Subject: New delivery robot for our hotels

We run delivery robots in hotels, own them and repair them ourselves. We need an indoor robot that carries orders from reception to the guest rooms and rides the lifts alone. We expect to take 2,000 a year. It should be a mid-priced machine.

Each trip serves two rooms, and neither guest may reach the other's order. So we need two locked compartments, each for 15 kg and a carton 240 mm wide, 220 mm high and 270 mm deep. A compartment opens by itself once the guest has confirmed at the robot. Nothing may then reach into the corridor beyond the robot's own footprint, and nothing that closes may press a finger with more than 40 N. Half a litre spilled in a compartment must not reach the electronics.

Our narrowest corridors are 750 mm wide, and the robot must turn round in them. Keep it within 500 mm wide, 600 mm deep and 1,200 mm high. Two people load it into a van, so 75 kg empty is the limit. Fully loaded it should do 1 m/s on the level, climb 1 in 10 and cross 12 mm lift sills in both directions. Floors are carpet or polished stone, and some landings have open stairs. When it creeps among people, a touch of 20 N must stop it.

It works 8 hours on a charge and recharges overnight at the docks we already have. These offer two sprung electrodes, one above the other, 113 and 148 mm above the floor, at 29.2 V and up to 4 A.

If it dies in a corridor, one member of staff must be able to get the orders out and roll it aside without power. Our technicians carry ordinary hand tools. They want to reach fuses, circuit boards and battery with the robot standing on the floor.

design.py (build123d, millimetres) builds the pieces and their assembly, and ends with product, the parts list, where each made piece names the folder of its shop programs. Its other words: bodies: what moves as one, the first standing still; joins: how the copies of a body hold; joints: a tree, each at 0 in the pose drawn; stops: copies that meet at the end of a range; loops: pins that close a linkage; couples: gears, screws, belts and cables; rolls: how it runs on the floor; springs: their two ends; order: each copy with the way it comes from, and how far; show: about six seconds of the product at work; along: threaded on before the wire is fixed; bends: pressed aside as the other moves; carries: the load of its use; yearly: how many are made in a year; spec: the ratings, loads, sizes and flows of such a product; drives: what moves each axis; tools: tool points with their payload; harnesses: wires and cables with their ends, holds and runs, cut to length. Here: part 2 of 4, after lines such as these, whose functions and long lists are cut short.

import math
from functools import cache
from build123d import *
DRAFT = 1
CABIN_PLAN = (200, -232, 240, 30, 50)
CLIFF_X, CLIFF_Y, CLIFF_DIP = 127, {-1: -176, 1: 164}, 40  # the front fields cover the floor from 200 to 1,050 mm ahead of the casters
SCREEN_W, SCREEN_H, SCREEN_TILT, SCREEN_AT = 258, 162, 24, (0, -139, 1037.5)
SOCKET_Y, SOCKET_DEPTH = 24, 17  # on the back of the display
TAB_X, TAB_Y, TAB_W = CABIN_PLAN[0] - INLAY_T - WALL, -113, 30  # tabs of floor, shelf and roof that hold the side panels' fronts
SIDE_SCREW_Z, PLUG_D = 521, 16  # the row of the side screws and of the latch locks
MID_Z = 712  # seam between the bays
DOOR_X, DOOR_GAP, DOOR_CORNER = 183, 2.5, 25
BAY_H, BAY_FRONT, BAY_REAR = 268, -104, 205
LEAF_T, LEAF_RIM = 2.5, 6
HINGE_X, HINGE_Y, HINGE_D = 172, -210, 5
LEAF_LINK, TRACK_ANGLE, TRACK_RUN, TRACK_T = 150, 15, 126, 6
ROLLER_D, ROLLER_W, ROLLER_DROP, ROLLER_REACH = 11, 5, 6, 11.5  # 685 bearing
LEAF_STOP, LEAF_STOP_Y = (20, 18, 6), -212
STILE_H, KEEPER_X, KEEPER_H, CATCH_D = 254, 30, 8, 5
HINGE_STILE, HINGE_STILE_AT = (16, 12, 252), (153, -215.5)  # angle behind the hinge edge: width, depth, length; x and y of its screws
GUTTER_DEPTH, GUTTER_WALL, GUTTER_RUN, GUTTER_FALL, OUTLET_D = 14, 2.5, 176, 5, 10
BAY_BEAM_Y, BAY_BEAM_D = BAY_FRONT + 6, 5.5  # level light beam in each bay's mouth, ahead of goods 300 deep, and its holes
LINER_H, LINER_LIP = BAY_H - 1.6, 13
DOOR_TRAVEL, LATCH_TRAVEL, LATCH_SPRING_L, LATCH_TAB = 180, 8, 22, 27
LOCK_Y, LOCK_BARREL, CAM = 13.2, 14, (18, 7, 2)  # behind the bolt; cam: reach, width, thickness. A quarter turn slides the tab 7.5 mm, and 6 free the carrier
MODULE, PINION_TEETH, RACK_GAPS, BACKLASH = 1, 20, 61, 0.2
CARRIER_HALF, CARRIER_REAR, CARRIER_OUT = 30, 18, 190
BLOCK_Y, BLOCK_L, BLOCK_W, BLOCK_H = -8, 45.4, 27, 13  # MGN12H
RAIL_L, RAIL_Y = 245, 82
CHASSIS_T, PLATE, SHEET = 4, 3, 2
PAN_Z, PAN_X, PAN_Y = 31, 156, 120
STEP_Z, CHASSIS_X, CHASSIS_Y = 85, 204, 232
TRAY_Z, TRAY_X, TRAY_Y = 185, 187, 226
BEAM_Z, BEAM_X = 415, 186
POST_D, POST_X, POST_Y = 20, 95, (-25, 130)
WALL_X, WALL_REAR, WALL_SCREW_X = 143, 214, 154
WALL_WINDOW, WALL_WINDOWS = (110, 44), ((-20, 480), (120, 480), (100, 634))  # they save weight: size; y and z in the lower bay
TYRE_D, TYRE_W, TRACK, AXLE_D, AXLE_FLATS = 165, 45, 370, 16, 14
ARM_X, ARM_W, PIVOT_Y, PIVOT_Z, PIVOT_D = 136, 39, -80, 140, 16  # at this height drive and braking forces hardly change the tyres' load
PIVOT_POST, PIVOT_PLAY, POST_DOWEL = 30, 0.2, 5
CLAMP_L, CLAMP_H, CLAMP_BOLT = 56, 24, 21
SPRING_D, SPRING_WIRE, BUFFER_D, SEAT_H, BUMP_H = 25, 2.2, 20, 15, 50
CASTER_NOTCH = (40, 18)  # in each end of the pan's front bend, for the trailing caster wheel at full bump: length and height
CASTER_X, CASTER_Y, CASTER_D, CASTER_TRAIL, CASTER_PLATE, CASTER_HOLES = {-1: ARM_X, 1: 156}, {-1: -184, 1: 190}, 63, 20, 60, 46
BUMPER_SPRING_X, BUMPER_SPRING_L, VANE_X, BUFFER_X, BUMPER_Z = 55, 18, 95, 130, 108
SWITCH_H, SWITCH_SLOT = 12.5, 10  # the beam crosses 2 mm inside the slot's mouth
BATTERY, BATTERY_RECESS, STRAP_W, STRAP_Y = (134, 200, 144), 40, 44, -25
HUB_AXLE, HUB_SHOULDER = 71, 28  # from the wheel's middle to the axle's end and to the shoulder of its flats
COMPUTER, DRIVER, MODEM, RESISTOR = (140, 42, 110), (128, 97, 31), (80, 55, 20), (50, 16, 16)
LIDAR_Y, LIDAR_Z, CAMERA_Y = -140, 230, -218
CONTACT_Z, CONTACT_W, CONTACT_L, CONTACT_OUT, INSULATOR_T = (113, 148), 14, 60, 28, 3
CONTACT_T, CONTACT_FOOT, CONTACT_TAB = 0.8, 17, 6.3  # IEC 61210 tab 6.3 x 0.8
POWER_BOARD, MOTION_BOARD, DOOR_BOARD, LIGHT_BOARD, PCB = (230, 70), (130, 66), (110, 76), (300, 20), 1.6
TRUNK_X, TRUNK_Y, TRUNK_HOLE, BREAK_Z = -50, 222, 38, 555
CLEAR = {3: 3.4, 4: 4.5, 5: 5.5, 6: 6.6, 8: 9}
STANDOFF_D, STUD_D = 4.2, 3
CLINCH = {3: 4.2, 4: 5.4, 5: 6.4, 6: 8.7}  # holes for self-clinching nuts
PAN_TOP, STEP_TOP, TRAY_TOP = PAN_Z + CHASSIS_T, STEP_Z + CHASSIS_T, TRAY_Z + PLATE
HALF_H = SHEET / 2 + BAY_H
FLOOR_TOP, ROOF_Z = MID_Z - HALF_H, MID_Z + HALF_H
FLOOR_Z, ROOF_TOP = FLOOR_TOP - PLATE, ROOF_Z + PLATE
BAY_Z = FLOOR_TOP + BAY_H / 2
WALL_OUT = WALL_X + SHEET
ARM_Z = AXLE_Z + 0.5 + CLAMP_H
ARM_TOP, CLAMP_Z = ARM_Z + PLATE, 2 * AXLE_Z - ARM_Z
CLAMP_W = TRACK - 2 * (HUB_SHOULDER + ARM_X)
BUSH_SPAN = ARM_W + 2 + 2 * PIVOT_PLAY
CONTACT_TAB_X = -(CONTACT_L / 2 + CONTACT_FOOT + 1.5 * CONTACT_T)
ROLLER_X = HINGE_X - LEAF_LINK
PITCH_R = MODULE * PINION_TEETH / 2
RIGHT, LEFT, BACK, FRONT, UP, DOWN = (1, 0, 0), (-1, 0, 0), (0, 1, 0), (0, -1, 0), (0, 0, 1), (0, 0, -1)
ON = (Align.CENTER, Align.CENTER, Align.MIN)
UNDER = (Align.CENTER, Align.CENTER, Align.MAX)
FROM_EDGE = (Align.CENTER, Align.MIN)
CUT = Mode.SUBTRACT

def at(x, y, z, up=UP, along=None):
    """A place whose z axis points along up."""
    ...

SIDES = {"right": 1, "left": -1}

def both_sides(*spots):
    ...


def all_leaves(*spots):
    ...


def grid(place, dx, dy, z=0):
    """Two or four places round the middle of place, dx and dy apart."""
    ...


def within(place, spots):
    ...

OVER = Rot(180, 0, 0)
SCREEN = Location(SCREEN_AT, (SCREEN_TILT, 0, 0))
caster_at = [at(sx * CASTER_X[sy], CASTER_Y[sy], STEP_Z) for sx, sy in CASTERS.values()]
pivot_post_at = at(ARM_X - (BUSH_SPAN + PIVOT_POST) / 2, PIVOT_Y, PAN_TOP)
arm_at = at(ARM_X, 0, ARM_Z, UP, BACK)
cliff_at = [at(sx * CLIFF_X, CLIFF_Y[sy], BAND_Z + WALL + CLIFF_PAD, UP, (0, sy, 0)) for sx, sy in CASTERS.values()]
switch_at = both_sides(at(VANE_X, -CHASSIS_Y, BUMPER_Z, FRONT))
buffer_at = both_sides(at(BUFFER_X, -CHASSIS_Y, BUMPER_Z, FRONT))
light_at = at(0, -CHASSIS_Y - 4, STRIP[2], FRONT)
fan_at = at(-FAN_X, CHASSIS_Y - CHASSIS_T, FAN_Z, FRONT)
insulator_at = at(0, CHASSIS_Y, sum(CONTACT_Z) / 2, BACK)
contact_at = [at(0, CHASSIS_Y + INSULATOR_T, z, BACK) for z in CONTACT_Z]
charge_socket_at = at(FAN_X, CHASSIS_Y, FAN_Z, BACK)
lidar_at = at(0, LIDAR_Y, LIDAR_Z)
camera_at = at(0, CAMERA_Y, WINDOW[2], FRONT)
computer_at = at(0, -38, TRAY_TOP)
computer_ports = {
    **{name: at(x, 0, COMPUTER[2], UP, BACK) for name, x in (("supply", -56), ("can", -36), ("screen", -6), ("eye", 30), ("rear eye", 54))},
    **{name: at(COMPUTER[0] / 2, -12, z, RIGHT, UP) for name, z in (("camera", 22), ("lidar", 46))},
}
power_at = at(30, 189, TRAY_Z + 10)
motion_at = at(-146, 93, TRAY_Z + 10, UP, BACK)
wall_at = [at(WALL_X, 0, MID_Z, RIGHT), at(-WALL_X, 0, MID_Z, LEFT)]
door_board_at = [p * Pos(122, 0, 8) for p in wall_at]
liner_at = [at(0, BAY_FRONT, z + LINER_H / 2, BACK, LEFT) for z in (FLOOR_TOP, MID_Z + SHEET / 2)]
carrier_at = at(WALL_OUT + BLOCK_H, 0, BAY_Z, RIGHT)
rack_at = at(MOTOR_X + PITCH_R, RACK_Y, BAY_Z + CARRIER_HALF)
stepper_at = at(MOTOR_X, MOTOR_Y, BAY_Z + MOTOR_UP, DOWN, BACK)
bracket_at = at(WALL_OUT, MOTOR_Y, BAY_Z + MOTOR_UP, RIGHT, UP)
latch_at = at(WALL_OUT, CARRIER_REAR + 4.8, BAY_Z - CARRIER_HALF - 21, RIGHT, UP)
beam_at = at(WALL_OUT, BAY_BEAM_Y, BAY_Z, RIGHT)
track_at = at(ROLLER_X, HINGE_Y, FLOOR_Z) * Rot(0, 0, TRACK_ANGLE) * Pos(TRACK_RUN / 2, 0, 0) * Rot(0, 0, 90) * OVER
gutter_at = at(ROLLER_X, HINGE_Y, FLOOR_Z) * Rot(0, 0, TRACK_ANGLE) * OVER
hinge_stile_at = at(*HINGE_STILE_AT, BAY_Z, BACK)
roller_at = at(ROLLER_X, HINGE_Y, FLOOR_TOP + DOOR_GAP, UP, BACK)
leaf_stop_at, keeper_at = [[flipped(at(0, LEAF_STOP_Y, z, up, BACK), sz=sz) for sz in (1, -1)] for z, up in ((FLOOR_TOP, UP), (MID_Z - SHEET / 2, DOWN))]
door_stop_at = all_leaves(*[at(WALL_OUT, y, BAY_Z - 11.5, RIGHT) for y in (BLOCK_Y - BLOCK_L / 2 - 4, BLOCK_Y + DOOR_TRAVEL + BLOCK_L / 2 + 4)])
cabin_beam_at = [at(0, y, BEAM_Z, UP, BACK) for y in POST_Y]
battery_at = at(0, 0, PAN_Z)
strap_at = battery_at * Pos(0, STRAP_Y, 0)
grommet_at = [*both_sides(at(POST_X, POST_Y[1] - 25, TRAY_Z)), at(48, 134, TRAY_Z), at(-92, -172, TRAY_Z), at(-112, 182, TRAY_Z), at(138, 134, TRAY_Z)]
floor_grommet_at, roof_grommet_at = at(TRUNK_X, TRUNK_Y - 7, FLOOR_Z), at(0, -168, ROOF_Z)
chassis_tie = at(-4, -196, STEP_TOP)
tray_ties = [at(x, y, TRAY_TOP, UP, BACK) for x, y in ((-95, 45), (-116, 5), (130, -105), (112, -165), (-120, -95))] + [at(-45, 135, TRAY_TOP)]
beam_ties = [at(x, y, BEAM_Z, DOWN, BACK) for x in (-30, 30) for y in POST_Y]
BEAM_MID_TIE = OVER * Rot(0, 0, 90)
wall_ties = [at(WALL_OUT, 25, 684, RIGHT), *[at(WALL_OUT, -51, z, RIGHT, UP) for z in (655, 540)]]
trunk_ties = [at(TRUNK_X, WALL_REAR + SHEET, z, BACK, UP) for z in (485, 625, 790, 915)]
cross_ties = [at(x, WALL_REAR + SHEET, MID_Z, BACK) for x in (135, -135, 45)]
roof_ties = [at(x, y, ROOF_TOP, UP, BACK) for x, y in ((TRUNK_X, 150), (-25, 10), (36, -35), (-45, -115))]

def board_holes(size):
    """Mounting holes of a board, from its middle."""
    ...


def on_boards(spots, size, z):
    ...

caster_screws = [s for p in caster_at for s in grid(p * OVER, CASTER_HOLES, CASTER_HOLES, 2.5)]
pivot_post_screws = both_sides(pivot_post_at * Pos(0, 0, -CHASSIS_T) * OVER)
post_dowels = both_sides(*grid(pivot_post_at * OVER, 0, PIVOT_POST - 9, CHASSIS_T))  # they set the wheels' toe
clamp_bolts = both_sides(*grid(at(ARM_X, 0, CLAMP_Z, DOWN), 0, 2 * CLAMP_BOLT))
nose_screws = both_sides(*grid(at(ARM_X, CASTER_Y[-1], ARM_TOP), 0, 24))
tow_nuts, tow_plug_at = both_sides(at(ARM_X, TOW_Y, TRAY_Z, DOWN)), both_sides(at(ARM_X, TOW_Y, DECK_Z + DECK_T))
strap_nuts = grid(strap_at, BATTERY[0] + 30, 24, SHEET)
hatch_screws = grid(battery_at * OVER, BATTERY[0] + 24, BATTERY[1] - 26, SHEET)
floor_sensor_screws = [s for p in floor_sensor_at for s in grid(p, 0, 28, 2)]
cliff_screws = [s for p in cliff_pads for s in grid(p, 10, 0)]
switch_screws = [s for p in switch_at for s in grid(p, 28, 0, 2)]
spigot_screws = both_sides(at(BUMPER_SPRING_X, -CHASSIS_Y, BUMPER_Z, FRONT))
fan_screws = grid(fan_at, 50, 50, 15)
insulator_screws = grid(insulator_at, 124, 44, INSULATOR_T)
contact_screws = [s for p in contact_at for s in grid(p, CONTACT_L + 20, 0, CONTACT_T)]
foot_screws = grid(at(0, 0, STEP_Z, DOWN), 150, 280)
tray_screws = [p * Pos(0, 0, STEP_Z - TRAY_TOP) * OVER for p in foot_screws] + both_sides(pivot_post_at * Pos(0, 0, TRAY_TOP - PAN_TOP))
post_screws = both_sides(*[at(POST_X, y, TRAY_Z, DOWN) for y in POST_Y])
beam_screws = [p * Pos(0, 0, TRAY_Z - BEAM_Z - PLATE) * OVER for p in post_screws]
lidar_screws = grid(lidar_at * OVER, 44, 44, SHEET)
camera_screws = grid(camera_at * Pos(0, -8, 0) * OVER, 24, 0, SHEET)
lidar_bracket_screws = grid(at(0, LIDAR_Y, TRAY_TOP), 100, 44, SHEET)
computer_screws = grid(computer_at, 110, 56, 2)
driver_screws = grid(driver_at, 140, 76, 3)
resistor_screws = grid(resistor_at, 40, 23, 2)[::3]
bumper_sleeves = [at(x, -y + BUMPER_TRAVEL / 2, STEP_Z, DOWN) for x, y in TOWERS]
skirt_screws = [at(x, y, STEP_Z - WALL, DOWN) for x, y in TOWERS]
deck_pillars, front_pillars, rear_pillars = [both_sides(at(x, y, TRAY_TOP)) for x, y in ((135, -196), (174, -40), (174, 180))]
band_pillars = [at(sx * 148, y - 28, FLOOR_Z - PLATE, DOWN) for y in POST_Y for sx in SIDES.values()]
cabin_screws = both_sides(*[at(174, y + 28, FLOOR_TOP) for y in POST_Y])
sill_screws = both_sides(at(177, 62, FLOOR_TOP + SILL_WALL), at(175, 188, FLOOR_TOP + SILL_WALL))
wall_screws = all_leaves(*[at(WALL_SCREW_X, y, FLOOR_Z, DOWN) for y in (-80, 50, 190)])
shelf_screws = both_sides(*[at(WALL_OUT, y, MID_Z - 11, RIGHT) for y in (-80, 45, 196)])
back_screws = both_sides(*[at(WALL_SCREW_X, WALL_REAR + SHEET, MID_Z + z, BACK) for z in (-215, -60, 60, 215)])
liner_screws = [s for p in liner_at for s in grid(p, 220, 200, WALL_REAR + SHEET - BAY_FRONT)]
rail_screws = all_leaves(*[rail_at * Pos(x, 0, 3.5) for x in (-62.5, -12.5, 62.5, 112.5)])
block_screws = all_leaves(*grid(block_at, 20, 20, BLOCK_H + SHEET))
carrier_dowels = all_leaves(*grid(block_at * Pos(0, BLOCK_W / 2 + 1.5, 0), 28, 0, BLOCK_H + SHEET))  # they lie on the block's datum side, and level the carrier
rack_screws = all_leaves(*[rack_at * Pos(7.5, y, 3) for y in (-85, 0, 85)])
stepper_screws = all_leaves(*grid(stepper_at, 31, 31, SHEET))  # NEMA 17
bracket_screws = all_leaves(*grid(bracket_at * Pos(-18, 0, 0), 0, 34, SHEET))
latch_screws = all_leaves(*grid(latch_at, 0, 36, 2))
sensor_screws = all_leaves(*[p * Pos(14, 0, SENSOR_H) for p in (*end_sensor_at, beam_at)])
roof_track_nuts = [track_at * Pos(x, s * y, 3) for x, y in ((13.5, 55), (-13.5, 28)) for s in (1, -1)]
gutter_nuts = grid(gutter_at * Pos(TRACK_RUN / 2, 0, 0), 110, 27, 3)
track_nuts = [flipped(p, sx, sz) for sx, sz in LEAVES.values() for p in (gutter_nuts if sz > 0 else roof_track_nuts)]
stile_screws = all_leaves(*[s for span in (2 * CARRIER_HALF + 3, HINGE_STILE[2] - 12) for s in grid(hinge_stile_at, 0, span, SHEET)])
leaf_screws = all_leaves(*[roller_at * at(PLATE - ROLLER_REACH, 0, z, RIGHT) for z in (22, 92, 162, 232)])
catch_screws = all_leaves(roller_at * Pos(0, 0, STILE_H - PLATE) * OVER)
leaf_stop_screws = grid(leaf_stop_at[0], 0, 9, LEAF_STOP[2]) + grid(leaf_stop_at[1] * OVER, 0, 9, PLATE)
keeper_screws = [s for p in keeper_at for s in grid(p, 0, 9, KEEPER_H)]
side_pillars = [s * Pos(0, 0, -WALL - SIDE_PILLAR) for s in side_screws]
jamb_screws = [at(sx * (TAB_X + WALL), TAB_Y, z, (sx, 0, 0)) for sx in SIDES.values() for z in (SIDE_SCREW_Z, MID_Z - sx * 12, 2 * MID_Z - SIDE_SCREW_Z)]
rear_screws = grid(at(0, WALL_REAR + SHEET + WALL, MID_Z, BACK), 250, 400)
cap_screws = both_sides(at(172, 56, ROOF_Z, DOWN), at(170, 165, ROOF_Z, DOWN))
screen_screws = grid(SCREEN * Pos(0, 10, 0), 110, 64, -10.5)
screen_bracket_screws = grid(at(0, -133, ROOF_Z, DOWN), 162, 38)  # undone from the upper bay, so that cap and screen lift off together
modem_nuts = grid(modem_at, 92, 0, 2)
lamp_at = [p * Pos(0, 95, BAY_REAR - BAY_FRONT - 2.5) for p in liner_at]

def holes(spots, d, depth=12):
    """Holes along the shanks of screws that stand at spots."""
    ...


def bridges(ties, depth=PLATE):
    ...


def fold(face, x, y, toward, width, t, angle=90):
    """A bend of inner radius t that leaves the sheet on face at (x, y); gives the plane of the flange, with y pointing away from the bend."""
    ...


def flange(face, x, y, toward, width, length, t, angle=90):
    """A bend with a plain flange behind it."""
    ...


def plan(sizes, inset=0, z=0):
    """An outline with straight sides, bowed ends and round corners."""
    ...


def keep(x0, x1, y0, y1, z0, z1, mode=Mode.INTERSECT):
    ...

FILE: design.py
# ---------------------------------------------------------------- doors and bays
def leaf_prism(inset):
    """The lower right leaf's outline, drawn out with draft. Its origin lies at the height of the seam between the bays."""
    with BuildPart() as p:
        with BuildSketch(Plane(at(0, -214, 0, FRONT))) as s:
            with Locations((DOOR_GAP + inset, -DOOR_GAP - inset)):
                Rectangle(DOOR_X - DOOR_GAP - 2 * inset, HALF_H - 2 * DOOR_GAP - 2 * inset, align=(Align.MIN, Align.MAX))
            fillet(s.vertices().sort_by_distance((DOOR_X, -HALF_H))[0], DOOR_CORNER - inset)
        extrude(amount=22, taper=0.6)
    return p.part


def door_face(inset, mode):
    extrude(plan(CABIN_PLAN, inset, -400), 800, dir=UP, mode=mode)


@cache
def make_leaf_a(drilled=True):
    """Lower right and, turned over, upper left."""
    mid = BAY_Z - MID_Z
    screws, outer = (within(Pos(0, 0, MID_Z), spots[:4]) for spots in (leaf_screws, stile_screws))
    with BuildPart() as room:
        add(leaf_prism(2))
        door_face(LEAF_T, Mode.INTERSECT)
    with BuildPart() as lugs:
        with BuildSketch(Plane(at(0, -218, 0, FRONT))):
            with Locations((98, mid)):
                with GridLocations(0, CARRIER_HALF + 12, 1, 5):
                    Rectangle(124, 1.3)
        extrude(amount=15, taper=-0.6)
        with BuildSketch(*[s * Pos(0, 0, -SHEET - 1) * OVER for s in outer]):  # ribs from the hinge stile's bosses to the lugs and corners
            Rectangle(DOOR_X - HINGE_STILE_AT[0], 1.5, align=(Align.MIN, Align.CENTER))
        extrude(amount=12, taper=-0.6)
        with Locations(*[s * Pos(0, 0, -PLATE) for s in screws], *[s * Pos(0, 0, -SHEET) for s in outer]):
            Cone(3.2, 3, 12, align=UNDER)
        add(leaf_prism(1.5), mode=Mode.INTERSECT)
        with BuildSketch(Plane(at(0, HINGE_Y + 6, 0, FRONT))):
            with Locations((HINGE_X - 1, mid)):
                with GridLocations(0, 2 * CARRIER_HALF + 3, 1, 2):
                    Rectangle(14, 2.4)
        extrude(amount=30, taper=-0.6)
        door_face(LEAF_T / 2, Mode.INTERSECT)
    with BuildPart() as p:
        add(leaf_prism(0))
        door_face(0, Mode.INTERSECT)
        door_face(LEAF_RIM, CUT)
        add(room.part, mode=CUT)
        add(lugs.part)
        holes(screws, 2.3, PLATE + 7.5)
        holes(outer, 2.3, SHEET + 8.3)
        if drilled:
            holes([at(HINGE_X, HINGE_Y, mid + 40)], HINGE_D + 0.1, 80)
    return p.part


def make_leaf_b(drilled=True):
    """Lower left and, turned over, upper right."""
    with BuildPart() as p:
        add(make_leaf_a(drilled))
        mirror(about=Plane.YZ, mode=Mode.REPLACE)
    return p.part


def make_meeting_strip():
    with BuildPart() as p:
        Box(HALF_H - 2 * DOOR_GAP - 1, 5, 2, align=ON)
    return p.part


@cache
def liner_body(wall):
    with BuildPart() as p:
        with BuildSketch(Plane.XY.offset(-1)):
            RectangleRounded(281 - 2 * wall, LINER_H - 1.4 - 2 * wall, 25 - wall)
        extrude(amount=BAY_REAR - BAY_FRONT + 1 - wall, taper=0.6)
        fillet(p.faces().sort_by(Axis.Z)[-1].edges(), 10 - wall)
    return p.part


def make_bay_liner(drilled=True):
    screws = within(liner_at[0], liner_screws[:4])
    with BuildPart() as p:
        add(liner_body(0))
        with BuildSketch():
            RectangleRounded(2 * WALL_X - 2, LINER_H, 3)
        extrude(amount=2.5)
        add(liner_body(2.5), mode=CUT)
        split(bisect_by=Plane.XY)
        with Locations((0, 0, WALL_REAR - BAY_FRONT)):
            Cone(2.7, 2.5, WALL_REAR - BAY_REAR, align=UNDER)
        with Locations(*[s * Pos(0, 0, -SHEET) for s in screws]):
            Cone(3.7, 3.5, WALL_REAR - BAY_REAR, align=UNDER)
        holes(screws, 2.8, SHEET + WALL_REAR - BAY_REAR)
        holes([p * OVER for p in within(liner_at[0], lamp_at[:1])], 26, 4)
        if drilled:
            holes(within(liner_at[0], [beam_at]), BAY_BEAM_D, 2 * WALL_OUT)
    return p.part


def make_liner_lip():
    """Solvent-welded across the liner's mouth: the bay is a tub that holds a spill of 0.6 litres"""
    with BuildPart() as p:
        with BuildSketch():
            RectangleRounded(2 * WALL_X - 6, LINER_LIP, 3)
        extrude(amount=2)
    return p.part


def track_flange(*ears):
    """About the middle of the roller's run, with an ear of the given length to each side."""
    with BuildPart() as p:
        with BuildSketch():
            SlotCenterToCenter(TRACK_RUN + 2, ROLLER_D + 14, rotation=90)
            for x, length in zip((9, -9), ears):
                with Locations((x, 0)):
                    RectangleRounded(19, length, 4)
        extrude(amount=3)
    return p.part


def track_bar(width, depth, taper):
    with BuildPart() as p:
        with BuildSketch():
            SlotCenterToCenter(TRACK_RUN + 2, width, rotation=90)
        extrude(amount=depth, taper=taper)
    return p.part


def make_door_track():
    """On the roof"""
    with BuildPart() as p:
        add(track_flange(TRACK_RUN, 72))
        add(track_bar(ROLLER_D + 6.6, TRACK_T, DRAFT))
        add(track_bar(ROLLER_D + 0.3, TRACK_T, -0.6), mode=CUT)
        holes(within(track_at, roof_track_nuts), CLEAR[3])
    return p.part


def gutter(wall):
    """The gutter's room, grown by wall. It starts under the shut roller and falls toward +x."""
    with BuildPart() as p:
        with BuildSketch(Pos(GUTTER_RUN / 2 - 1, 0)):
            SlotCenterToCenter(GUTTER_RUN + 2, ROLLER_D + 0.4 + 2 * wall)
        extrude(amount=40, taper=0.6)
        split(bisect_by=Plane(Pos(0, 0, GUTTER_DEPTH + wall) * Rot(0, -GUTTER_FALL, 0)), keep=Keep.BOTTOM)
    return p.part


def make_floor_track():
    """The roller runs at its top, clear of the wet. Spills and crumbs go down the gutter, over the band's rim, and drop out under the sill"""
    outlet = Pos(GUTTER_RUN, 0, GUTTER_DEPTH + round(GUTTER_RUN * math.tan(math.radians(GUTTER_FALL))))
    with BuildPart() as p:
        with Locations(Pos(TRACK_RUN / 2, 0) * Rot(0, 0, 90)):
            add(track_flange(TRACK_RUN, TRACK_RUN))
        add(gutter(GUTTER_WALL))
        add(gutter(0), mode=CUT)
        with Locations(outlet * Pos(0, 0, 1.5)):  # drip collar
            Cone(OUTLET_D / 2 + 2, OUTLET_D / 2 + 1.9, 4.5, align=ON)
        with Locations(outlet * Pos(0, 0, -1)):
            Cone(OUTLET_D / 2, OUTLET_D / 2 + 0.1, 7, align=ON, mode=CUT)
        holes(within(gutter_at, gutter_nuts), CLEAR[3])
    return p.part


def make_hinge_stile():
    """A steel angle that carries a push on the leaf's outer corners to the hinge lugs"""
    width, depth, length = HINGE_STILE
    root = width / 2 + 1 - 2 * SHEET
    with BuildPart() as p:
        with Locations((root, 0, 0)):
            Box(width - 2 * SHEET, length, SHEET, align=(Align.MAX, Align.CENTER, Align.MIN))
        flange(Plane.XY, root, 0, 0, length, depth - 2 * SHEET, SHEET)
        holes(within(hinge_stile_at, stile_screws[:4]), CLEAR[3])
    return p.part


def make_roller_bracket():
    """A steel stile behind the leaf's meeting edge, with the roller on one foot and the catch screw on the other"""
    heel, upright = 2 * PLATE - ROLLER_REACH, STILE_H - 4 * PLATE
    with BuildSketch() as foot:
        Rectangle(20, 15, align=FROM_EDGE)
        fillet(foot.vertices().group_by(Axis.Y)[-1], 5)
    with BuildPart() as p:
        extrude(Pos(heel, 0, 0) * Rot(0, 0, -90) * foot.sketch, PLATE)
        stile = flange(Plane.XY, heel, 0, 180, 20, upright, PLATE)
        extrude(fold(stile, 0, upright, 90, 20, PLATE) * foot.sketch, PLATE)
        holes([Pos(0, 0, PLATE)], 5)  # tapped: the roller's spacer stands on its whole end face
        holes(within(roller_at, catch_screws[:1]), CATCH_D)
        holes(within(roller_at, leaf_screws[:4]), 3.9)  # oversize, to set the roller's height
    return p.part


def make_leaf_stop():
    """Stands behind the meeting edges of two shut leaves, and takes a push on them"""
    width, depth, high = LEAF_STOP
    with BuildPart() as p:
        with Locations((CABIN_PLAN[1] + LEAF_RIM + 0.3 - LEAF_STOP_Y, 0, 0)):
            Box(depth, width, high, align=(Align.MIN, Align.CENTER, Align.MIN))
        holes(within(leaf_stop_at[0], leaf_stop_screws[:2]), 3.9)  # oversize, to set the gap
    return p.part


def make_leaf_keeper():
    """The leaf stop at the shelf. The catch screws of the closing leaves slide in behind its wings, which then take a pull"""
    front, rear = CABIN_PLAN[1] + LEAF_RIM + 0.3, HINGE_Y - CATCH_D / 2 - 0.5
    side = [(front, 18), (front + 2.5, KEEPER_X), (rear - 1.5, KEEPER_X), (rear, ROLLER_X + 3), (rear, 15), (front + LEAF_STOP[1], 10)]
    with BuildPart() as p:
        with BuildSketch():
            with Locations((-LEAF_STOP_Y, 0)):
                Polygon(*[(y, -x) for y, x in side], *side[::-1], align=None)
        extrude(amount=KEEPER_H)
        holes(within(keeper_at[0], keeper_screws[:2]), 3.9)  # oversize, to set the gap
    return p.part


def make_rack():
    pitch, flank = math.pi * MODULE, math.tan(math.radians(20))
    half = pitch / 4 + BACKLASH / 4
    length = (RACK_GAPS + 1.4) * pitch
    with BuildPart() as p:
        with Locations((-MODULE, 0, 0)):
            Box(5, length, 8, align=(Align.MIN, Align.CENTER, Align.MIN))
            Box(13, length, 3, align=(Align.MIN, Align.CENTER, Align.MIN))
        with BuildSketch():
            with GridLocations(0, pitch, 1, RACK_GAPS):
                Polygon(*[(x * MODULE, s * (half - x * MODULE * flank)) for x, s in ((-1.1, -1), (1.25, -1), (1.25, 1), (-1.1, 1))], align=None)
        extrude(amount=8, mode=CUT)
        with BuildSketch(*within(rack_at, rack_screws[:3])):  # slots set the mesh
            SlotOverall(5, CLEAR[3])
        extrude(amount=-3, mode=CUT)
    return p.part


def d_shaft(d):
    with BuildSketch() as s:
        Circle(d / 2)
        with Locations((d / 2 - 0.5, 0)):
            Rectangle(2, d, align=(Align.MIN, Align.CENTER), mode=CUT)
    return s.sketch


def make_pinion():
    base, root, tip = PITCH_R * math.cos(math.radians(20)), PITCH_R - 1.25 * MODULE, PITCH_R + MODULE
    involute = lambda r: math.tan(a := math.acos(min(base / r, 1))) - a
    half = lambda r: (math.pi * MODULE / 4 - BACKLASH / 4) / PITCH_R + involute(PITCH_R) - involute(r)
    point = lambda r, s: (r * math.cos(half(r)), s * r * math.sin(half(r)))
    with BuildSketch() as tooth:
        with BuildLine():
            Polyline(point(base, 1), point(root - 0.5, 1), point(root - 0.5, -1), point(base, -1))
            for s in (-1, 1):
                ThreePointArc(point(base, s), point(PITCH_R + 0.2, s), point(tip, s))
            Line(point(tip, -1), point(tip, 1))
        make_face()
    with BuildPart() as p:
        with BuildSketch():
            Circle(root)
            with PolarLocations(0, PINION_TEETH):
                add(tooth.sketch)
        extrude(amount=7)
        extrude(d_shaft(5.06), 8, both=True, mode=CUT)  # for a 5 mm shaft with a flat
    return p.part


def make_carrier():
    front, flat = HINGE_Y + 12, CARRIER_HALF - 2 * SHEET
    mid, length = (front + CARRIER_REAR) / 2, CARRIER_REAR - front
    root = WALL_OUT + BLOCK_H + 2 * SHEET
    eye, wide = HINGE_X - root, CARRIER_OUT - root
    with BuildPart() as p:
        with Locations((mid, 0, 0)):
            Box(length, 2 * flat, SHEET, align=ON)
        for s in (1, -1):
            with BuildSketch(fold(Plane.XY, mid, s * flat, s * 90, length, SHEET)):
                outline = [(CARRIER_REAR, 0), (CARRIER_REAR, wide), (HINGE_Y + 26, wide), (HINGE_Y + 16, eye + 5.5), (HINGE_Y, eye + 5.5), (HINGE_Y, eye - 5.5), (front, 0)]
                Polygon(*[(s * (y - mid), x) for y, x in outline][::s], align=None)
                with Locations((s * (HINGE_Y - mid), eye)):
                    Circle(5.5)
                    Circle(HINGE_D / 2 + 0.05, mode=CUT)
            extrude(amount=SHEET)
        holes(within(carrier_at, block_screws[:4]), CLEAR[3])
        holes([Pos(s.position.X, sy * s.position.Y, SHEET) for s in within(carrier_at, carrier_dowels[:2]) for sy in (1, -1)], 3)
        holes(within(carrier_at, rack_screws[:3]), CLINCH[3], 2 * CARRIER_HALF + 5)
    return p.part


def make_motor_bracket():
    with BuildPart() as p:
        with Locations((-2 * SHEET, 0, 0)):
            Box(22, 48, SHEET, align=(Align.MAX, Align.CENTER, Align.MIN))
        flange(Plane.XY, -2 * SHEET, 0, 0, 48, 40, SHEET)
        holes(within(bracket_at, bracket_screws[:2]), CLEAR[4])
        holes(within(bracket_at, stepper_screws[:4]), CLEAR[3])
        holes(within(bracket_at, [stepper_at * Pos(0, 0, SHEET)]), 22.2)  # NEMA 17 pilot
    return p.part


def grooved_pin(d, grip, head, groove, clip):
    """A headed pin for an E-clip; the head bears at z = 0."""
    with BuildPart() as p:
        Cylinder(head / 2, 2, align=ON)
        Cylinder(d / 2, grip + clip + 3, align=UNDER)
        chamfer(p.edges().sort_by(Axis.Z)[0], 0.5)
        with BuildSketch(Plane.XY.offset(-grip)):
            Circle(d)
            Circle(groove / 2, mode=CUT)
        extrude(amount=-clip - 0.05, mode=CUT)
    return p.part


HINGE_PIN = (HINGE_D, 2 * CARRIER_HALF + 6, 8, 4, 0.7)  # DIN 6799 4
PIVOT_PIN = (PIVOT_D - 0.04, BUSH_SPAN + PIVOT_POST, 22, 12, 1.3)  # DIN 6799 12


def make_hinge_pin():
    return grooved_pin(*HINGE_PIN)


# ---------------------------------------------------------------- cabin frame
def track_slots(z, width):
    with BuildSketch(Plane.XY.offset(z)) as s:
        for sx in SIDES.values():
            with Locations((sx * track_at.position.X, track_at.position.Y)):
                SlotCenterToCenter(TRACK_RUN + 3, width, rotation=sx * TRACK_ANGLE)
    return s.sketch


def panel_tabs(z, angle):
    """A tab folded from each edge of the floor or roof, behind the side panel."""
    root = TAB_X - 2 * PLATE
    for sx in SIDES.values():
        with BuildSketch(Plane((sx * root, TAB_Y, z), x_dir=(0, -sx, 0), z_dir=UP)) as notch:
            Rectangle(TAB_W + 2 * PLATE, 20, align=FROM_EDGE)
            with GridLocations(TAB_W + PLATE, 0, 2, 1):
                SlotOverall(3 * PLATE, PLATE, rotation=90)
        extrude(notch.sketch, PLATE, mode=CUT)
        flange(Plane.XY.offset(z), sx * root, TAB_Y, 90 - sx * 90, TAB_W, SIDE_SCREW_Z - FLOOR_TOP + 6, PLATE, angle)
    holes(jamb_screws, 4)


def make_cabin_floor():
    with BuildPart() as p:
        extrude(plan(CABIN_PLAN, -0.6, FLOOR_Z), PLATE, dir=UP)
        extrude(track_slots(FLOOR_Z, ROLLER_D), PLATE, mode=CUT)  # as wide as the gutters, for a brush
        panel_tabs(FLOOR_Z, 90)
        holes(wall_screws, CLEAR[4])
        holes(cabin_screws, CLEAR[6])
        holes(sill_screws, CLINCH[4])
        holes(leaf_stop_screws, CLINCH[3])
        holes(track_nuts, STUD_D)
        holes([floor_grommet_at * OVER], TRUNK_HOLE)
    return p.part


def make_roof():
    half, front, rear, _, r_rear = CABIN_PLAN
    with BuildPart() as p:
        extrude(plan((half, front, rear, 55, r_rear), 9.5, ROOF_Z), PLATE, dir=UP)
        keep(-300, 300, -300, WALL_REAR, 0, 1100)
        extrude(track_slots(ROOF_Z, 8), PLATE, mode=CUT)
        holes([roof_grommet_at * OVER], 12)
        panel_tabs(ROOF_Z, -90)
        holes(wall_screws, CLEAR[4])
        holes(cap_screws, 3.9)
        holes(screen_bracket_screws, CLEAR[4])
        holes(leaf_stop_screws, CLEAR[3])
        holes([at(TRUNK_X, TRUNK_Y, ROOF_TOP)], 50)
        bridges(roof_ties)
        holes(track_nuts + modem_nuts, STUD_D)
    return p.part


def make_side_wall():
    """The same on both sides: the left one is turned over."""
    rear, high = WALL_REAR - 2 * SHEET, HALF_H - 2 * SHEET
    own = lambda spots: within(wall_at[0], [s for s in spots if s.position.X > 0])
    with BuildPart() as p:
        with Locations((BAY_FRONT, 0, 0)):
            Box(rear - BAY_FRONT, 2 * high, SHEET, align=(Align.MIN, Align.CENTER, Align.MIN))
        for s in (1, -1):
            flange(Plane.XY, (BAY_FRONT + rear - 6) / 2, s * high, s * 90, rear - 6 - BAY_FRONT, 14, SHEET)
        flange(Plane.XY, rear, 0, 0, 2 * high - 12, 14, SHEET)
        holes(own(wall_screws + back_screws + bracket_screws + side_pillars), CLINCH[4])
        holes(own(rail_screws + latch_screws + sensor_screws + door_stop_at), CLINCH[3])
        holes(own(all_leaves(*shelf_screws[:3])), CLEAR[4])
        holes(own(on_boards(door_board_at, DOOR_BOARD, 0)), STANDOFF_D)
        holes(own(all_leaves(beam_at)), BAY_BEAM_D)
        bridges(own(all_leaves(*wall_ties)))
        with BuildSketch():
            with Locations(*[(y, s * (z - MID_Z)) for y, z in WALL_WINDOWS for s in (1, -1)]):
                RectangleRounded(*WALL_WINDOW, 12)
        extrude(amount=SHEET, mode=CUT)
    return p.part


def make_shelf():
    flat, front, rear = WALL_X - 2 * SHEET, BAY_FRONT + 8, WALL_REAR - 4
    face, root, tab = Plane.XY.offset(MID_Z - SHEET / 2), TAB_X - 2 * SHEET, 2 * (BAY_FRONT - 1 - TAB_Y)
    with BuildPart() as p:
        with BuildSketch(face):
            add(plan(CABIN_PLAN, 5))
            with Locations((0, BAY_FRONT - 1)):
                Rectangle(500, 500, align=FROM_EDGE, mode=CUT)
                Rectangle(2 * flat, rear - BAY_FRONT + 1, align=FROM_EDGE)
            for sx in SIDES.values():
                with Locations((sx * (root + 5), TAB_Y)):
                    Rectangle(10, tab, mode=CUT)
                    with Locations((0, -(tab + SHEET) / 2)):
                        SlotOverall(16, SHEET, mode=CUT)
        extrude(amount=SHEET)
        for sx in SIDES.values():
            flange(face, sx * flat, (front + rear) / 2, 90 - sx * 90, rear - front, 15, SHEET, -90)
            flange(face, sx * root, TAB_Y, 90 - sx * 90, tab, 16, SHEET, -sx * 90)
        holes(shelf_screws, CLINCH[4])
        holes(keeper_screws, CLEAR[3])
        holes(jamb_screws, 4)
    return p.part


def make_back_plate():
    with BuildPart() as p:
        with BuildSketch(Plane(at(0, WALL_REAR, MID_Z, BACK, LEFT))):
            RectangleRounded(2 * WALL_SCREW_X + 14, 2 * HALF_H - 16, 4)
            for lamp in lamp_at:
                with Locations((0, lamp.position.Z - MID_Z)):
                    Circle(20, mode=CUT)
                with Locations((-32, lamp.position.Z - MID_Z - 115)):
                    RectangleRounded(120, 150, 12, mode=CUT)
            with Locations((-TRUNK_X, 8 - HALF_H)):  # the riser's plugs come up here
                Circle(TRUNK_HOLE / 2 + 2, mode=CUT)
        extrude(amount=SHEET)
        holes(back_screws, CLEAR[4])
        holes(liner_screws, CLEAR[4])
        holes(rear_screws, CLINCH[4])
        bridges(trunk_ties + cross_ties)
    return p.part


def hat(face, top, rise, foot, width, t, way=1):
    """Two legs and two outward feet on a plate that is top wide outside."""
    for s in (1, -1):
        leg = flange(face, s * (top / 2 - 2 * t), 0, 90 - s * 90, width, rise - 4 * t, t, way * 90)
        flange(leg, 0, rise - 4 * t, 90, width, foot - t, t, -way * 90)


def make_cabin_beam():
    with BuildPart() as p:
        Box(34 - 4 * PLATE, 2 * BEAM_X, PLATE, align=ON)
        hat(Plane.XY, 34, FLOOR_Z - BEAM_Z, 23, 2 * BEAM_X, PLATE)
        holes(within(cabin_beam_at[0], beam_screws[::2]), CLEAR[8])
        holes(within(cabin_beam_at[0], cabin_screws[::2]), CLINCH[6])
        holes(within(cabin_beam_at[0], band_pillars[:2]), 4)
        bridges([*within(cabin_beam_at[0], beam_ties[::2]), BEAM_MID_TIE])
    return p.part


def make_screen_bracket():
    top = Plane(SCREEN * Pos(0, 10, -13 - SHEET))
    flat, length = 70 - 2 * SHEET, 84
    with BuildPart() as p:
        with BuildSketch(top):
            Rectangle(2 * flat, length)
            with Locations((0, SOCKET_Y - 10)):
                RectangleRounded(86, 30, 4, mode=CUT)
        extrude(amount=SHEET)
        for sx in SIDES.values():
            leg = fold(top, sx * flat, 0, 90 - sx * 90, length, SHEET, -90)
            upper = [leg.from_local_coords((x, 0)) for x in (length / 2, -length / 2)]
            a, b = [leg.to_local_coords(Vector(v.X, v.Y, ROOF_TOP + 2 * SHEET)) for v in upper]
            with BuildSketch(leg):
                Polygon((-length / 2, 0), (length / 2, 0), (a.X, a.Y), (b.X, b.Y), align=None)
            extrude(amount=SHEET)
            flange(leg, (a.X + b.X) / 2, (a.Y + b.Y) / 2, 90 - sx * SCREEN_TILT, (a - b).length, 17, SHEET)
        holes(screen_screws, CLINCH[4], 6)
        holes(screen_bracket_screws, CLINCH[4])
    return p.part


# ---------------------------------------------------------------- chassis
def make_chassis():
    t, pan = CHASSIS_T, Plane.XY.offset(PAN_Z)
    flat, rise, run = PAN_Y - 2 * t, STEP_TOP - PAN_Z - 4 * t, CHASSIS_Y - PAN_Y - 3 * t
    nose = ARM_X - CASTER_PLATE / 2 - 4  # the front step lies between the arms' casters
    with BuildPart() as p:
        with BuildSketch(pan):
            Rectangle(2 * PAN_X, 2 * flat)
            RectangleRounded(BATTERY[0] + 6, BATTERY[1] + 8, 3, mode=CUT)
            with Locations((0, STRAP_Y)):
                RectangleRounded(BATTERY[0] + 50, STRAP_W + 4, 3, mode=CUT)
        extrude(amount=t)
        for end, top, half, corner in ((-1, 146, nose, [(CHASSIS_X, 18), (nose + 6, 18), (nose, 24), (nose, run)]), (1, 174, 152, [(CHASSIS_X, 70), (CHASSIS_X - 18, run)])):
            web = flange(pan, 0, end * flat, end * 90, 2 * PAN_X, rise, t)
            step = fold(web, 0, rise, 90, 2 * PAN_X, t, -90)
            with BuildSketch(step):
                side = [(PAN_X + 16, 0), (PAN_X + 16, -24), (CHASSIS_X, -24), *corner]
                Polygon(*side, *[(-x, y) for x, y in side[::-1]], align=None)
            extrude(amount=t)
            with BuildSketch(fold(step, 0, run, 90, 2 * half, t)):
                Rectangle(304, top - STEP_TOP - t, align=FROM_EDGE)
            extrude(amount=t)
        notch, high = CASTER_NOTCH
        for face, reach in ((Plane((0, -PAN_Y, PAN_Z), RIGHT, UP), 3 * t), (Plane((0, -PAN_Y, PAN_Z), RIGHT, BACK), high)):
            with BuildSketch(face):
                with GridLocations(2 * PAN_X, 0, 2, 1):
                    RectangleRounded(2 * notch, 2 * reach, 3)
            extrude(amount=2 * t, mode=CUT)
        holes(caster_screws[8:], CLINCH[6])
        holes(hatch_screws + skirt_screws, CLINCH[4])
        holes(bumper_sleeves, 4)  # tapped: each sleeve stands on its whole end face
        holes(pivot_post_screws, CLEAR[8])
        holes(post_dowels, POST_DOWEL)
        holes([charge_socket_at], 16.2)
        holes(spigot_screws, CLEAR[4])
        holes(buffer_at, 4)
        holes(fan_screws, 3, 20)
        holes(switch_screws + insulator_screws, 3)
        holes(foot_screws, CLEAR[8])
        holes(on_boards([light_at], LIGHT_BOARD, 0), STANDOFF_D)
        holes(switch_at, 11)
        holes([fan_at], 56)
        bridges([chassis_tie], t)
        with BuildSketch(Plane(insulator_at)):
            RectangleRounded(106, 50, 6)
        extrude(amount=-t, mode=CUT)
    return p.part


def make_tray():
    face, flat = Plane.XY.offset(TRAY_Z), TRAY_X - 2 * PLATE
    with BuildPart() as p:
        with BuildSketch(face):
            RectangleRounded(2 * flat, 2 * TRAY_Y, 35)
        extrude(amount=PLATE)
        for sx in SIDES.values():
            flange(face, sx * flat, 0, 90 - sx * 90, 320, 18, PLATE)
        holes(tray_screws + post_screws, CLEAR[8])
        holes(both_sides(at(ARM_X, 0, TRAY_TOP)), CLEAR[6])
        holes(deck_pillars + front_pillars + rear_pillars, 4)
        holes(lidar_bracket_screws + computer_screws + driver_screws + resistor_screws, 3)
        holes(tow_nuts, CLINCH[6])
        holes(on_boards([power_at], POWER_BOARD, 0) + on_boards([motion_at], MOTION_BOARD, 0), STANDOFF_D)
        holes([g * OVER for g in grommet_at], 25)
        bridges(tray_ties)
    return p.part

def make_pivot_post():
    """Stands between pan and tray, and holds the arm's pin."""
    high = TRAY_Z - PAN_TOP
    with BuildPart() as p:
        Box(PIVOT_POST, PIVOT_POST, high, align=ON)
        with Locations(at(PIVOT_POST / 2, 0, PIVOT_Z - PAN_TOP, RIGHT)):
            CounterSinkHole(PIVOT_D / 2, PIVOT_D / 2 + 0.5, counter_sink_angle=90)
        for d, depth in ((8, POST_THREAD), (6.8, POST_DRILL)):
            holes([Pos(0, 0, high), OVER], d, depth)
        holes(within(pivot_post_at, post_dowels[:2]), POST_DOWEL + 0.02, CHASSIS_T + 9.5)
    return p.part


def make_caster_block():
    """Hangs a front caster under the arm's nose."""
    with BuildPart() as p:
        Box(CASTER_PLATE, CASTER_PLATE, ARM_Z - STEP_Z, align=ON)
        holes(within(caster_at[0], caster_screws[:4]), 6, 30)
        holes(within(caster_at[0], nose_screws[:2]), 8, 30)
    return p.part


def make_arm():
    """A rocker, with the hub under its tail and a front caster under its nose: the two share whatever the pivot carries."""
    flat, eye = ARM_W / 2 - 2 * PLATE, PIVOT_Z - ARM_Z - 2 * PLATE
    front, rear = CASTER_Y[-1] - 25, CLAMP_L / 2 + 4
    mid = (front + rear) / 2
    with BuildPart() as p:
        with Locations((mid, 0, 0)):
            Box(rear - front, 2 * flat, PLATE, align=ON)
        for s in (1, -1):
            with BuildSketch(fold(Plane.XY, mid, s * flat, s * 90, rear - front, PLATE)) as cheek:
                outline = [(front, 0), (rear, 0), (rear, 13), (PIVOT_Y + 16, eye + PIVOT_D), (PIVOT_Y - 16, eye + PIVOT_D), (front, 13)]
                Polygon(*[(s * (y - mid), z) for y, z in outline][::s], align=None)
                fillet(cheek.vertices().group_by(Axis.Y)[-1], 30)
                with Locations((s * (PIVOT_Y - mid), eye)):
                    Circle(PIVOT_D / 2 + 1, mode=CUT)
            extrude(amount=PLATE)
        holes(within(arm_at, [*clamp_bolts[:2], at(ARM_X, 0, ARM_TOP)]), CLEAR[6], 70)
        holes(within(arm_at, nose_screws[:2]), CLEAR[8])
    return p.part


def clamp_section():
    with BuildSketch(Plane.XZ) as s:
        Rectangle(CLAMP_L, CLAMP_H, align=FROM_EDGE)
        chamfer(s.vertices(), 1)
        Rectangle(AXLE_D + 0.4, AXLE_FLATS / 2 - 0.5, align=FROM_EDGE, mode=CUT)
    return s.sketch


def make_axle_clamp():
    """One half; the two close on the flats of the hub's axle and stay 1 mm apart. The flats' shoulder lies against their outer face, and sets the track."""
    with BuildPart() as p:
        extrude(clamp_section(), CLAMP_W / 2, both=True)
        holes(grid(at(0, 0, CLAMP_H), 2 * CLAMP_BOLT, 0), CLEAR[6], CLAMP_H)
        holes([at(0, 0, CLAMP_H)], 6, CLAMP_H)
    return p.part


def make_pivot_pin():
    return grooved_pin(*PIVOT_PIN)


POST_THREAD, POST_DRILL = 18, 23
LOWER_POST, UPPER_POST = TRAY_Z - STEP_TOP, BEAM_Z - TRAY_TOP


def post(length):
    """Tapped M8 at both ends."""
    end = [(0, POST_DRILL + 2), (3.4, POST_DRILL), (3.4, POST_THREAD), (4, POST_THREAD), (4, 0), (POST_D / 2 - 0.5, 0), (POST_D / 2, 0.5)]
    with BuildPart() as p:
        with BuildSketch(Plane.XZ):
            Polygon(*end, *[(r, length - z) for r, z in end[::-1]], align=None)
        revolve(axis=Axis.Z)
    return p.part


def make_lower_post():
    return post(LOWER_POST)


def make_upper_post():
    return post(UPPER_POST)


def tube(outer, bore, length):
    with BuildPart() as p:
        with BuildSketch():
            Circle(outer / 2)
            Circle(bore / 2, mode=CUT)
        extrude(amount=length)
    return p.part


def make_wheel_spring():
    return tube(SPRING_D, SPRING_D - 2 * SPRING_WIRE, TRAY_Z - ARM_TOP)


def make_bumper_spring():
    return tube(10, 8.4, BUMPER_SPRING_L)


def make_battery_strap():
    top, rise = BATTERY[0] + 2 * SHEET + 2, BATTERY[2] + 2 + SHEET
    face = Plane.XY.offset(rise - SHEET)
    with BuildPart() as p:
        with BuildSketch(face):
            Rectangle(top - 4 * SHEET, STRAP_W)
        extrude(amount=SHEET)
        hat(face, top, rise, 20, STRAP_W, SHEET, -1)
        holes(within(strap_at, strap_nuts), CLEAR[3])
    return p.part


def make_battery_hatch():
    """Carries the battery, and drops out under the chassis with it."""
    face, flat = Plane.XY.offset(-SHEET), BATTERY[1] / 2 + 1 - SHEET
    with BuildPart() as p:
        with BuildSketch(face):
            RectangleRounded(BATTERY[0] + 46, 2 * flat, 6)
        extrude(amount=SHEET)
        for s in (1, -1):
            flange(face, 0, s * flat, s * 90, BATTERY[0] - 20, 16, SHEET)
        holes(within(battery_at, hatch_screws), CLEAR[4])
        holes(within(battery_at, strap_nuts), STUD_D)
    return p.part


def make_battery_pad():
    with BuildPart() as p:
        Box(BATTERY[0] - 10, 40, 3, align=ON)
    return p.part


def make_lidar_bracket():
    face, nose = Plane.XY.offset(-SHEET), LIDAR_Y - CAMERA_Y - 2 * SHEET
    with BuildPart() as p:
        with BuildSketch(face):
            with Locations((0, -nose)):
                Rectangle(78 - 4 * SHEET, nose + 32, align=FROM_EDGE)
        extrude(amount=SHEET)
        hat(face, 78, LIDAR_Z - TRAY_TOP, 19, 64, SHEET, -1)
        flange(face, 0, -nose, -90, 48, 20, SHEET, -90)
        holes(within(lidar_at, lidar_screws + camera_screws), CLEAR[3], 4)
        holes(within(lidar_at, lidar_bracket_screws), CLEAR[3])
    return p.part


def make_cliff_bracket():
    """Aims a floor sensor down through its slot in the band."""
    with BuildPart() as p:
        Box(22, 20, SHEET, align=(Align.MAX, Align.CENTER, Align.MIN))
        with BuildSketch(fold(Plane.XY, 0, 0, 0, 20, SHEET, 90 - CLIFF_DIP)):
            side = [(10, 0), (10, 7), (19, 11), (19, 24)]
            Polygon(*side, *[(-x, y) for x, y in side[::-1]], align=None)
        extrude(amount=SHEET)
        holes(within(cliff_at[0], floor_sensor_screws[:2] + cliff_screws[:2]), 3)
    return p.part


def make_charge_contact():
    """The lead's receptacle grips a tab of the contact itself; the two screws carry no current."""
    t = CONTACT_T
    face = Plane.XY.offset(CONTACT_OUT - t)
    with BuildPart() as p:
        with BuildSketch(face):
            Rectangle(CONTACT_L - 4 * t, CONTACT_W)
        extrude(amount=t)
        hat(face, CONTACT_L, CONTACT_OUT, CONTACT_FOOT, CONTACT_W, t, -1)
        with BuildSketch(fold(Plane.XY, CONTACT_TAB_X + 1.5 * t, 0, 180, CONTACT_TAB, t, -90)) as tab:
            Rectangle(CONTACT_TAB, CONTACT_FOOT - t, align=FROM_EDGE)
            chamfer(tab.vertices().group_by(Axis.Y)[-1], 1)
            with Locations((0, CONTACT_FOOT - t - 4.5)):
                Circle(0.9, mode=CUT)
        extrude(amount=t)
        holes(within(contact_at[0], contact_screws[:2]), CLEAR[4], t)
    return p.part


def contact_backs(wall):
    """The two towers that stand behind the contacts' faces."""
    with BuildPart() as p:
        with BuildSketch():
            with GridLocations(0, CONTACT_Z[1] - CONTACT_Z[0], 1, 2):
                RectangleRounded(CONTACT_L - 3.5 - 2 * wall, CONTACT_W + 1 - 2 * wall, 3.5 - wall)
        extrude(amount=INSULATOR_T + CONTACT_OUT - CONTACT_T - 0.2 - wall, taper=DRAFT)
    return p.part


def make_insulator():
    with BuildPart() as p:
        with BuildSketch():
            RectangleRounded(140, 68, 5)
        extrude(amount=INSULATOR_T)
        add(contact_backs(0))
        add(contact_backs(2.5), mode=CUT)
        with BuildSketch(*[p * Pos(CONTACT_TAB_X, 0, 0) for p in within(insulator_at, contact_at)]):
            RectangleRounded(3, CONTACT_TAB + 1.7, 0.5)
        extrude(amount=-INSULATOR_T, mode=CUT)
        holes(within(insulator_at, insulator_screws), CLEAR[3])
        holes(within(insulator_at, contact_screws), CLEAR[4])
    return p.part


def bare_board(size):
    with BuildPart() as p:
        Box(*size, PCB, align=ON)
        holes([h * Pos(0, 0, PCB) for h in board_holes(size)], 3.2)
    return p.part


def make_power_board():
    return bare_board(POWER_BOARD)


def make_motion_board():
    return bare_board(MOTION_BOARD)


def make_door_board():
    return bare_board(DOOR_BOARD)


def make_light_board():
    return bare_board(LIGHT_BOARD)


# ---------------------------------------------------------------- bought parts
def turned(*steps, bore=0):
    """A round part from steps of (diameter, from z, to z)."""
    with BuildPart() as p:
        for d, z0, z1 in steps:
            with Locations((0, 0, z0)):
                Cylinder(d / 2, z1 - z0, align=ON)
        if bore:
            Cylinder(bore / 2, 500, mode=CUT)
    return p.part


@cache
def screw(kind, d, length):
    across, high = {"ISO4762": (1.5 * d + 1, d), "ISO7380": ((1.9 if d < 6 else 1.75) * d, 0.55 * d), "TAPPING": (1.9 * d, 0.83 * d)}[kind]
    with BuildPart() as p:
        add(turned((across, 0, high), (d, -length, 0)))
        chamfer(p.edges().sort_by(Axis.Z)[-1], high * (0.1 if kind == "ISO4762" else 0.6))
        with BuildSketch(Plane.XY.offset(high)):
            RegularPolygon(0.38 * d, 6)
        extrude(amount=-high / 2, mode=CUT)
    return p.part


def nut(d, flats, high, collar=0):
    with BuildPart() as p:
        with BuildSketch():
            RegularPolygon(flats / 2, 6, major_radius=False)
        extrude(amount=high)
        Cylinder(flats * 0.47, high + collar, align=ON)
        Cylinder(d / 2, high + collar, align=ON, mode=CUT)
    return p.part


def clinch_nut(d):
    body, high = {3: (6.3, 1.5), 4: (7.9, 2), 5: (8.7, 2), 6: (11, 4)}[d]
    return turned((CLINCH[d], -0.9, 0), (body, 0, high), bore=d)


def e_clip(groove, outer, t):
    with BuildPart() as p:
        add(tube(outer, groove, t))
        keep(0, outer, -0.4 * groove, 0.4 * groove, 0, t, CUT)
    return p.part


def unit(size, ears, place, screws, d, sockets=()):
    """A cased unit on a mounting plate; sockets are sunk into its top as (x, y, width, length)."""
    with BuildPart() as p:
        Box(*size, align=ON)
        fillet(p.edges().filter_by(Axis.Z), min(size[:2]) / 12)
        Box(*ears, align=ON)
        holes(within(place, screws), CLEAR[d])
        for x, y, w, h in sockets:
            with Locations((x, y, size[2])):
                Box(w, h, 1, align=UNDER, mode=CUT)
    return p.part


def hub_stator():
    """Along z from the wheel's middle toward the robot's."""
    with BuildPart() as p:
        add(turned((108, -13, 13), (AXLE_D, -20, HUB_AXLE)))
        for s in (1, -1):
            keep(-10, 10, *sorted((s * AXLE_FLATS / 2, s * 10)), HUB_SHOULDER, 80, CUT)
    return p.part


def hub_rotor():
    with BuildPart() as p:
        Cylinder(64, TYRE_W)
        chamfer(p.edges().filter_by(GeomType.CIRCLE), 2)
        add(turned((110, -14, 14), (AXLE_D + 0.06, -20.2, 30)), mode=CUT)
    return p.part


def tyre():
    with BuildPart() as p:
        Cylinder(TYRE_D / 2, TYRE_W - 2)
        fillet(p.edges().filter_by(GeomType.CIRCLE), 10)
        Cylinder(64, TYRE_W, mode=CUT)
    return p.part


def caster_plate():
    with BuildPart() as p:
        with BuildSketch():
            RectangleRounded(CASTER_PLATE, CASTER_PLATE, 6)
        extrude(amount=-2.5)
        add(turned((42, -7, 0), (12, -13.1, -7), (18, -15, -13.1)))
        holes(grid(Pos(), CASTER_HOLES, CASTER_HOLES), CLEAR[6])
    return p.part


def caster_fork():
    drop = CASTER_D / 2 - STEP_Z
    with BuildPart() as p:
        with BuildSketch(Plane.YZ.offset(11.5), Plane.YZ.offset(-14)):
            Polygon((-15, -12), (CASTER_TRAIL - 7, drop - 5), (CASTER_TRAIL + 8, drop + 3), (15, -12), align=None)
            with Locations((CASTER_TRAIL, drop)):
                Circle(9)
        extrude(amount=2.5)
        add(turned((42, -13, -7.05), bore=12.06))
        with Locations(at(0, CASTER_TRAIL, drop, RIGHT)):
            Cylinder(4, 30)
    return p.part


def caster_wheel():
    with BuildPart() as p:
        Cylinder(CASTER_D / 2, 22.6)
        fillet(p.edges().filter_by(GeomType.CIRCLE), 5)
        Cylinder(4.03, 30, mode=CUT)
    return p.part


def bump_stop():
    with BuildPart() as p:
        add(turned((6, -12, 0), (BUFFER_D, 0, 8)))
        with Locations((0, 0, 8)):
            Cone(BUFFER_D / 2, 6, BUMP_H - 8, align=ON)
    return p.part


def battery():
    with BuildPart() as p:
        Box(*BATTERY, align=ON)
        fillet(p.edges(), 4)
        keep(16, BATTERY[0], BATTERY[1] / 2 - 30, BATTERY[1], BATTERY[2] - BATTERY_RECESS, BATTERY[2], CUT)  # its sockets are sunk, so that the plugs pass the hatchway
    return p.part


def bumper_switch():
    with BuildPart() as p:
        add(unit((20, 12, SWITCH_H), (36, 12, 2), switch_at[0], switch_screws[:2], 3))
        keep(-SWITCH_SLOT / 2, SWITCH_SLOT / 2, -10, 10, SWITCH_H - SWITCH_SLOT, SWITCH_H, CUT)
        Box(8, 5, 5, align=UNDER)
    return p.part


def fan():
    with BuildPart() as p:
        with BuildSketch():
            RectangleRounded(60, 60, 4)
            Circle(28.5, mode=CUT)
            Circle(13)
            with PolarLocations(20, 7):
                Rectangle(22, 6, rotation=30)
        extrude(amount=15)
        holes(within(fan_at, fan_screws), CLEAR[3], 15)
    return p.part


def lidar():
    with BuildPart() as p:
        Box(56, 56, 21, align=ON)
        add(turned((62, 21, 72)))
        fillet(p.edges().sort_by(Axis.Z)[-1], 5)
        holes(within(lidar_at, lidar_screws), 3, 10)
    return p.part


def depth_camera():
    with BuildPart() as p:
        with BuildSketch():
            RectangleRounded(42, 26, 4)
        extrude(amount=20)
        holes(grid(Pos(), 20, 0, 20), 14, 1)
        holes(within(camera_at, camera_screws), 3, 10)
    return p.part


def computer():
    with BuildPart() as p:
        add(unit(COMPUTER, (124, 68, 2), computer_at, computer_screws, 3))
        with Locations(*computer_ports.values()):
            Box(17, 14, 1, align=UNDER, mode=CUT)
        with Locations((0, COMPUTER[1] / 2, 12)):
            with GridLocations(10, 0, 12, 1):
                Box(5, 12, COMPUTER[2], align=ON, mode=CUT)
    return p.part


def rail():
    with BuildPart() as p:
        Box(RAIL_L, 12, 8, align=ON)
        with Locations((0, 6, 5), (0, -6, 5)):
            Box(RAIL_L, 2, 2, mode=CUT)
        seats = [Pos(25 * (k - 4.5), 0, 8) for k in range(10)]
        holes(seats, 3.5)
        holes(seats, 6, 4.5)
    return p.part


def rail_block():
    with BuildPart() as p:
        keep(-BLOCK_L / 2, BLOCK_L / 2, -BLOCK_W / 2, BLOCK_W / 2, 3, BLOCK_H, Mode.ADD)
        Box(BLOCK_L, 12.1, 8.05, align=ON, mode=CUT)
        with Locations((0, 6, 5), (0, -6, 5)):
            Box(BLOCK_L, 1.9, 1.9)
        holes(grid(Pos(), 20, 20, BLOCK_H), 3, 4)
    return p.part


def stepper():
    with BuildPart() as p:
        Box(42, 42, 34, align=UNDER)
        chamfer(p.edges().filter_by(Axis.Z), 3)
        Cylinder(11, 2, align=ON)
        keep(20, 27, -8, 8, -33, -26, Mode.ADD)
        add(turned((5.06, -32.1, 3), (26, -28, -6)), mode=CUT)
        holes(grid(Pos(), 31, 31), 3, 5)
    return p.part


def stepper_rotor():
    with BuildPart() as p:
        add(turned((5, -32, 5), (25, -27.9, -6.1)))
        extrude(d_shaft(5), 20)
    return p.part


def latch_coil():
    with BuildPart() as p:
        add(unit((30, 26, 26), (12, 44, 2), latch_at, latch_screws[:2], 3))
        holes([at(15, 0, 14, RIGHT)], 8.1, 18 + LATCH_TRAVEL)
        holes([at(-1.5, 0, 14, RIGHT)], 10.2, 1.5 + LATCH_TRAVEL)
        keep(-3.5 - LATCH_TRAVEL, -0.5, -2.2, 2.2, 14, 30, CUT)
    return p.part


def latch_bolt():
    """Without power, the latch lock's cam slides the tab, and the leaf can be pushed open."""
    with BuildPart() as p:
        add(turned((10, -3, -1), (8, -1, 27)))
        keep(0, LATCH_TAB, -2, 2, -3, -1, Mode.ADD)
        Cylinder(2.6, LATCH_SPRING_L, mode=CUT)
    return p.part


def latch_lock():
    """Its head lies sunk in the side inlay, so that it cannot be prised out."""
    with BuildPart() as p:
        add(turned((PLUG_D + 3, 0, 1.5), (PLUG_D, -LOCK_BARREL, 0), (6, -LOCK_BARREL - CAM[2] - 1, -LOCK_BARREL)))
        keep(-1, 1, -4, 4, -6, 2, CUT)
    return p.part


def latch_cam():
    """Drawn at rest, clear of the bolt's tab. The key turns it forward onto the tab."""
    reach, width, t = CAM
    with BuildPart() as p:
        keep(-5, reach, -width / 2, width / 2, -LOCK_BARREL - t, -LOCK_BARREL, Mode.ADD)
        Cylinder(3, 60, mode=CUT)
    return p.part
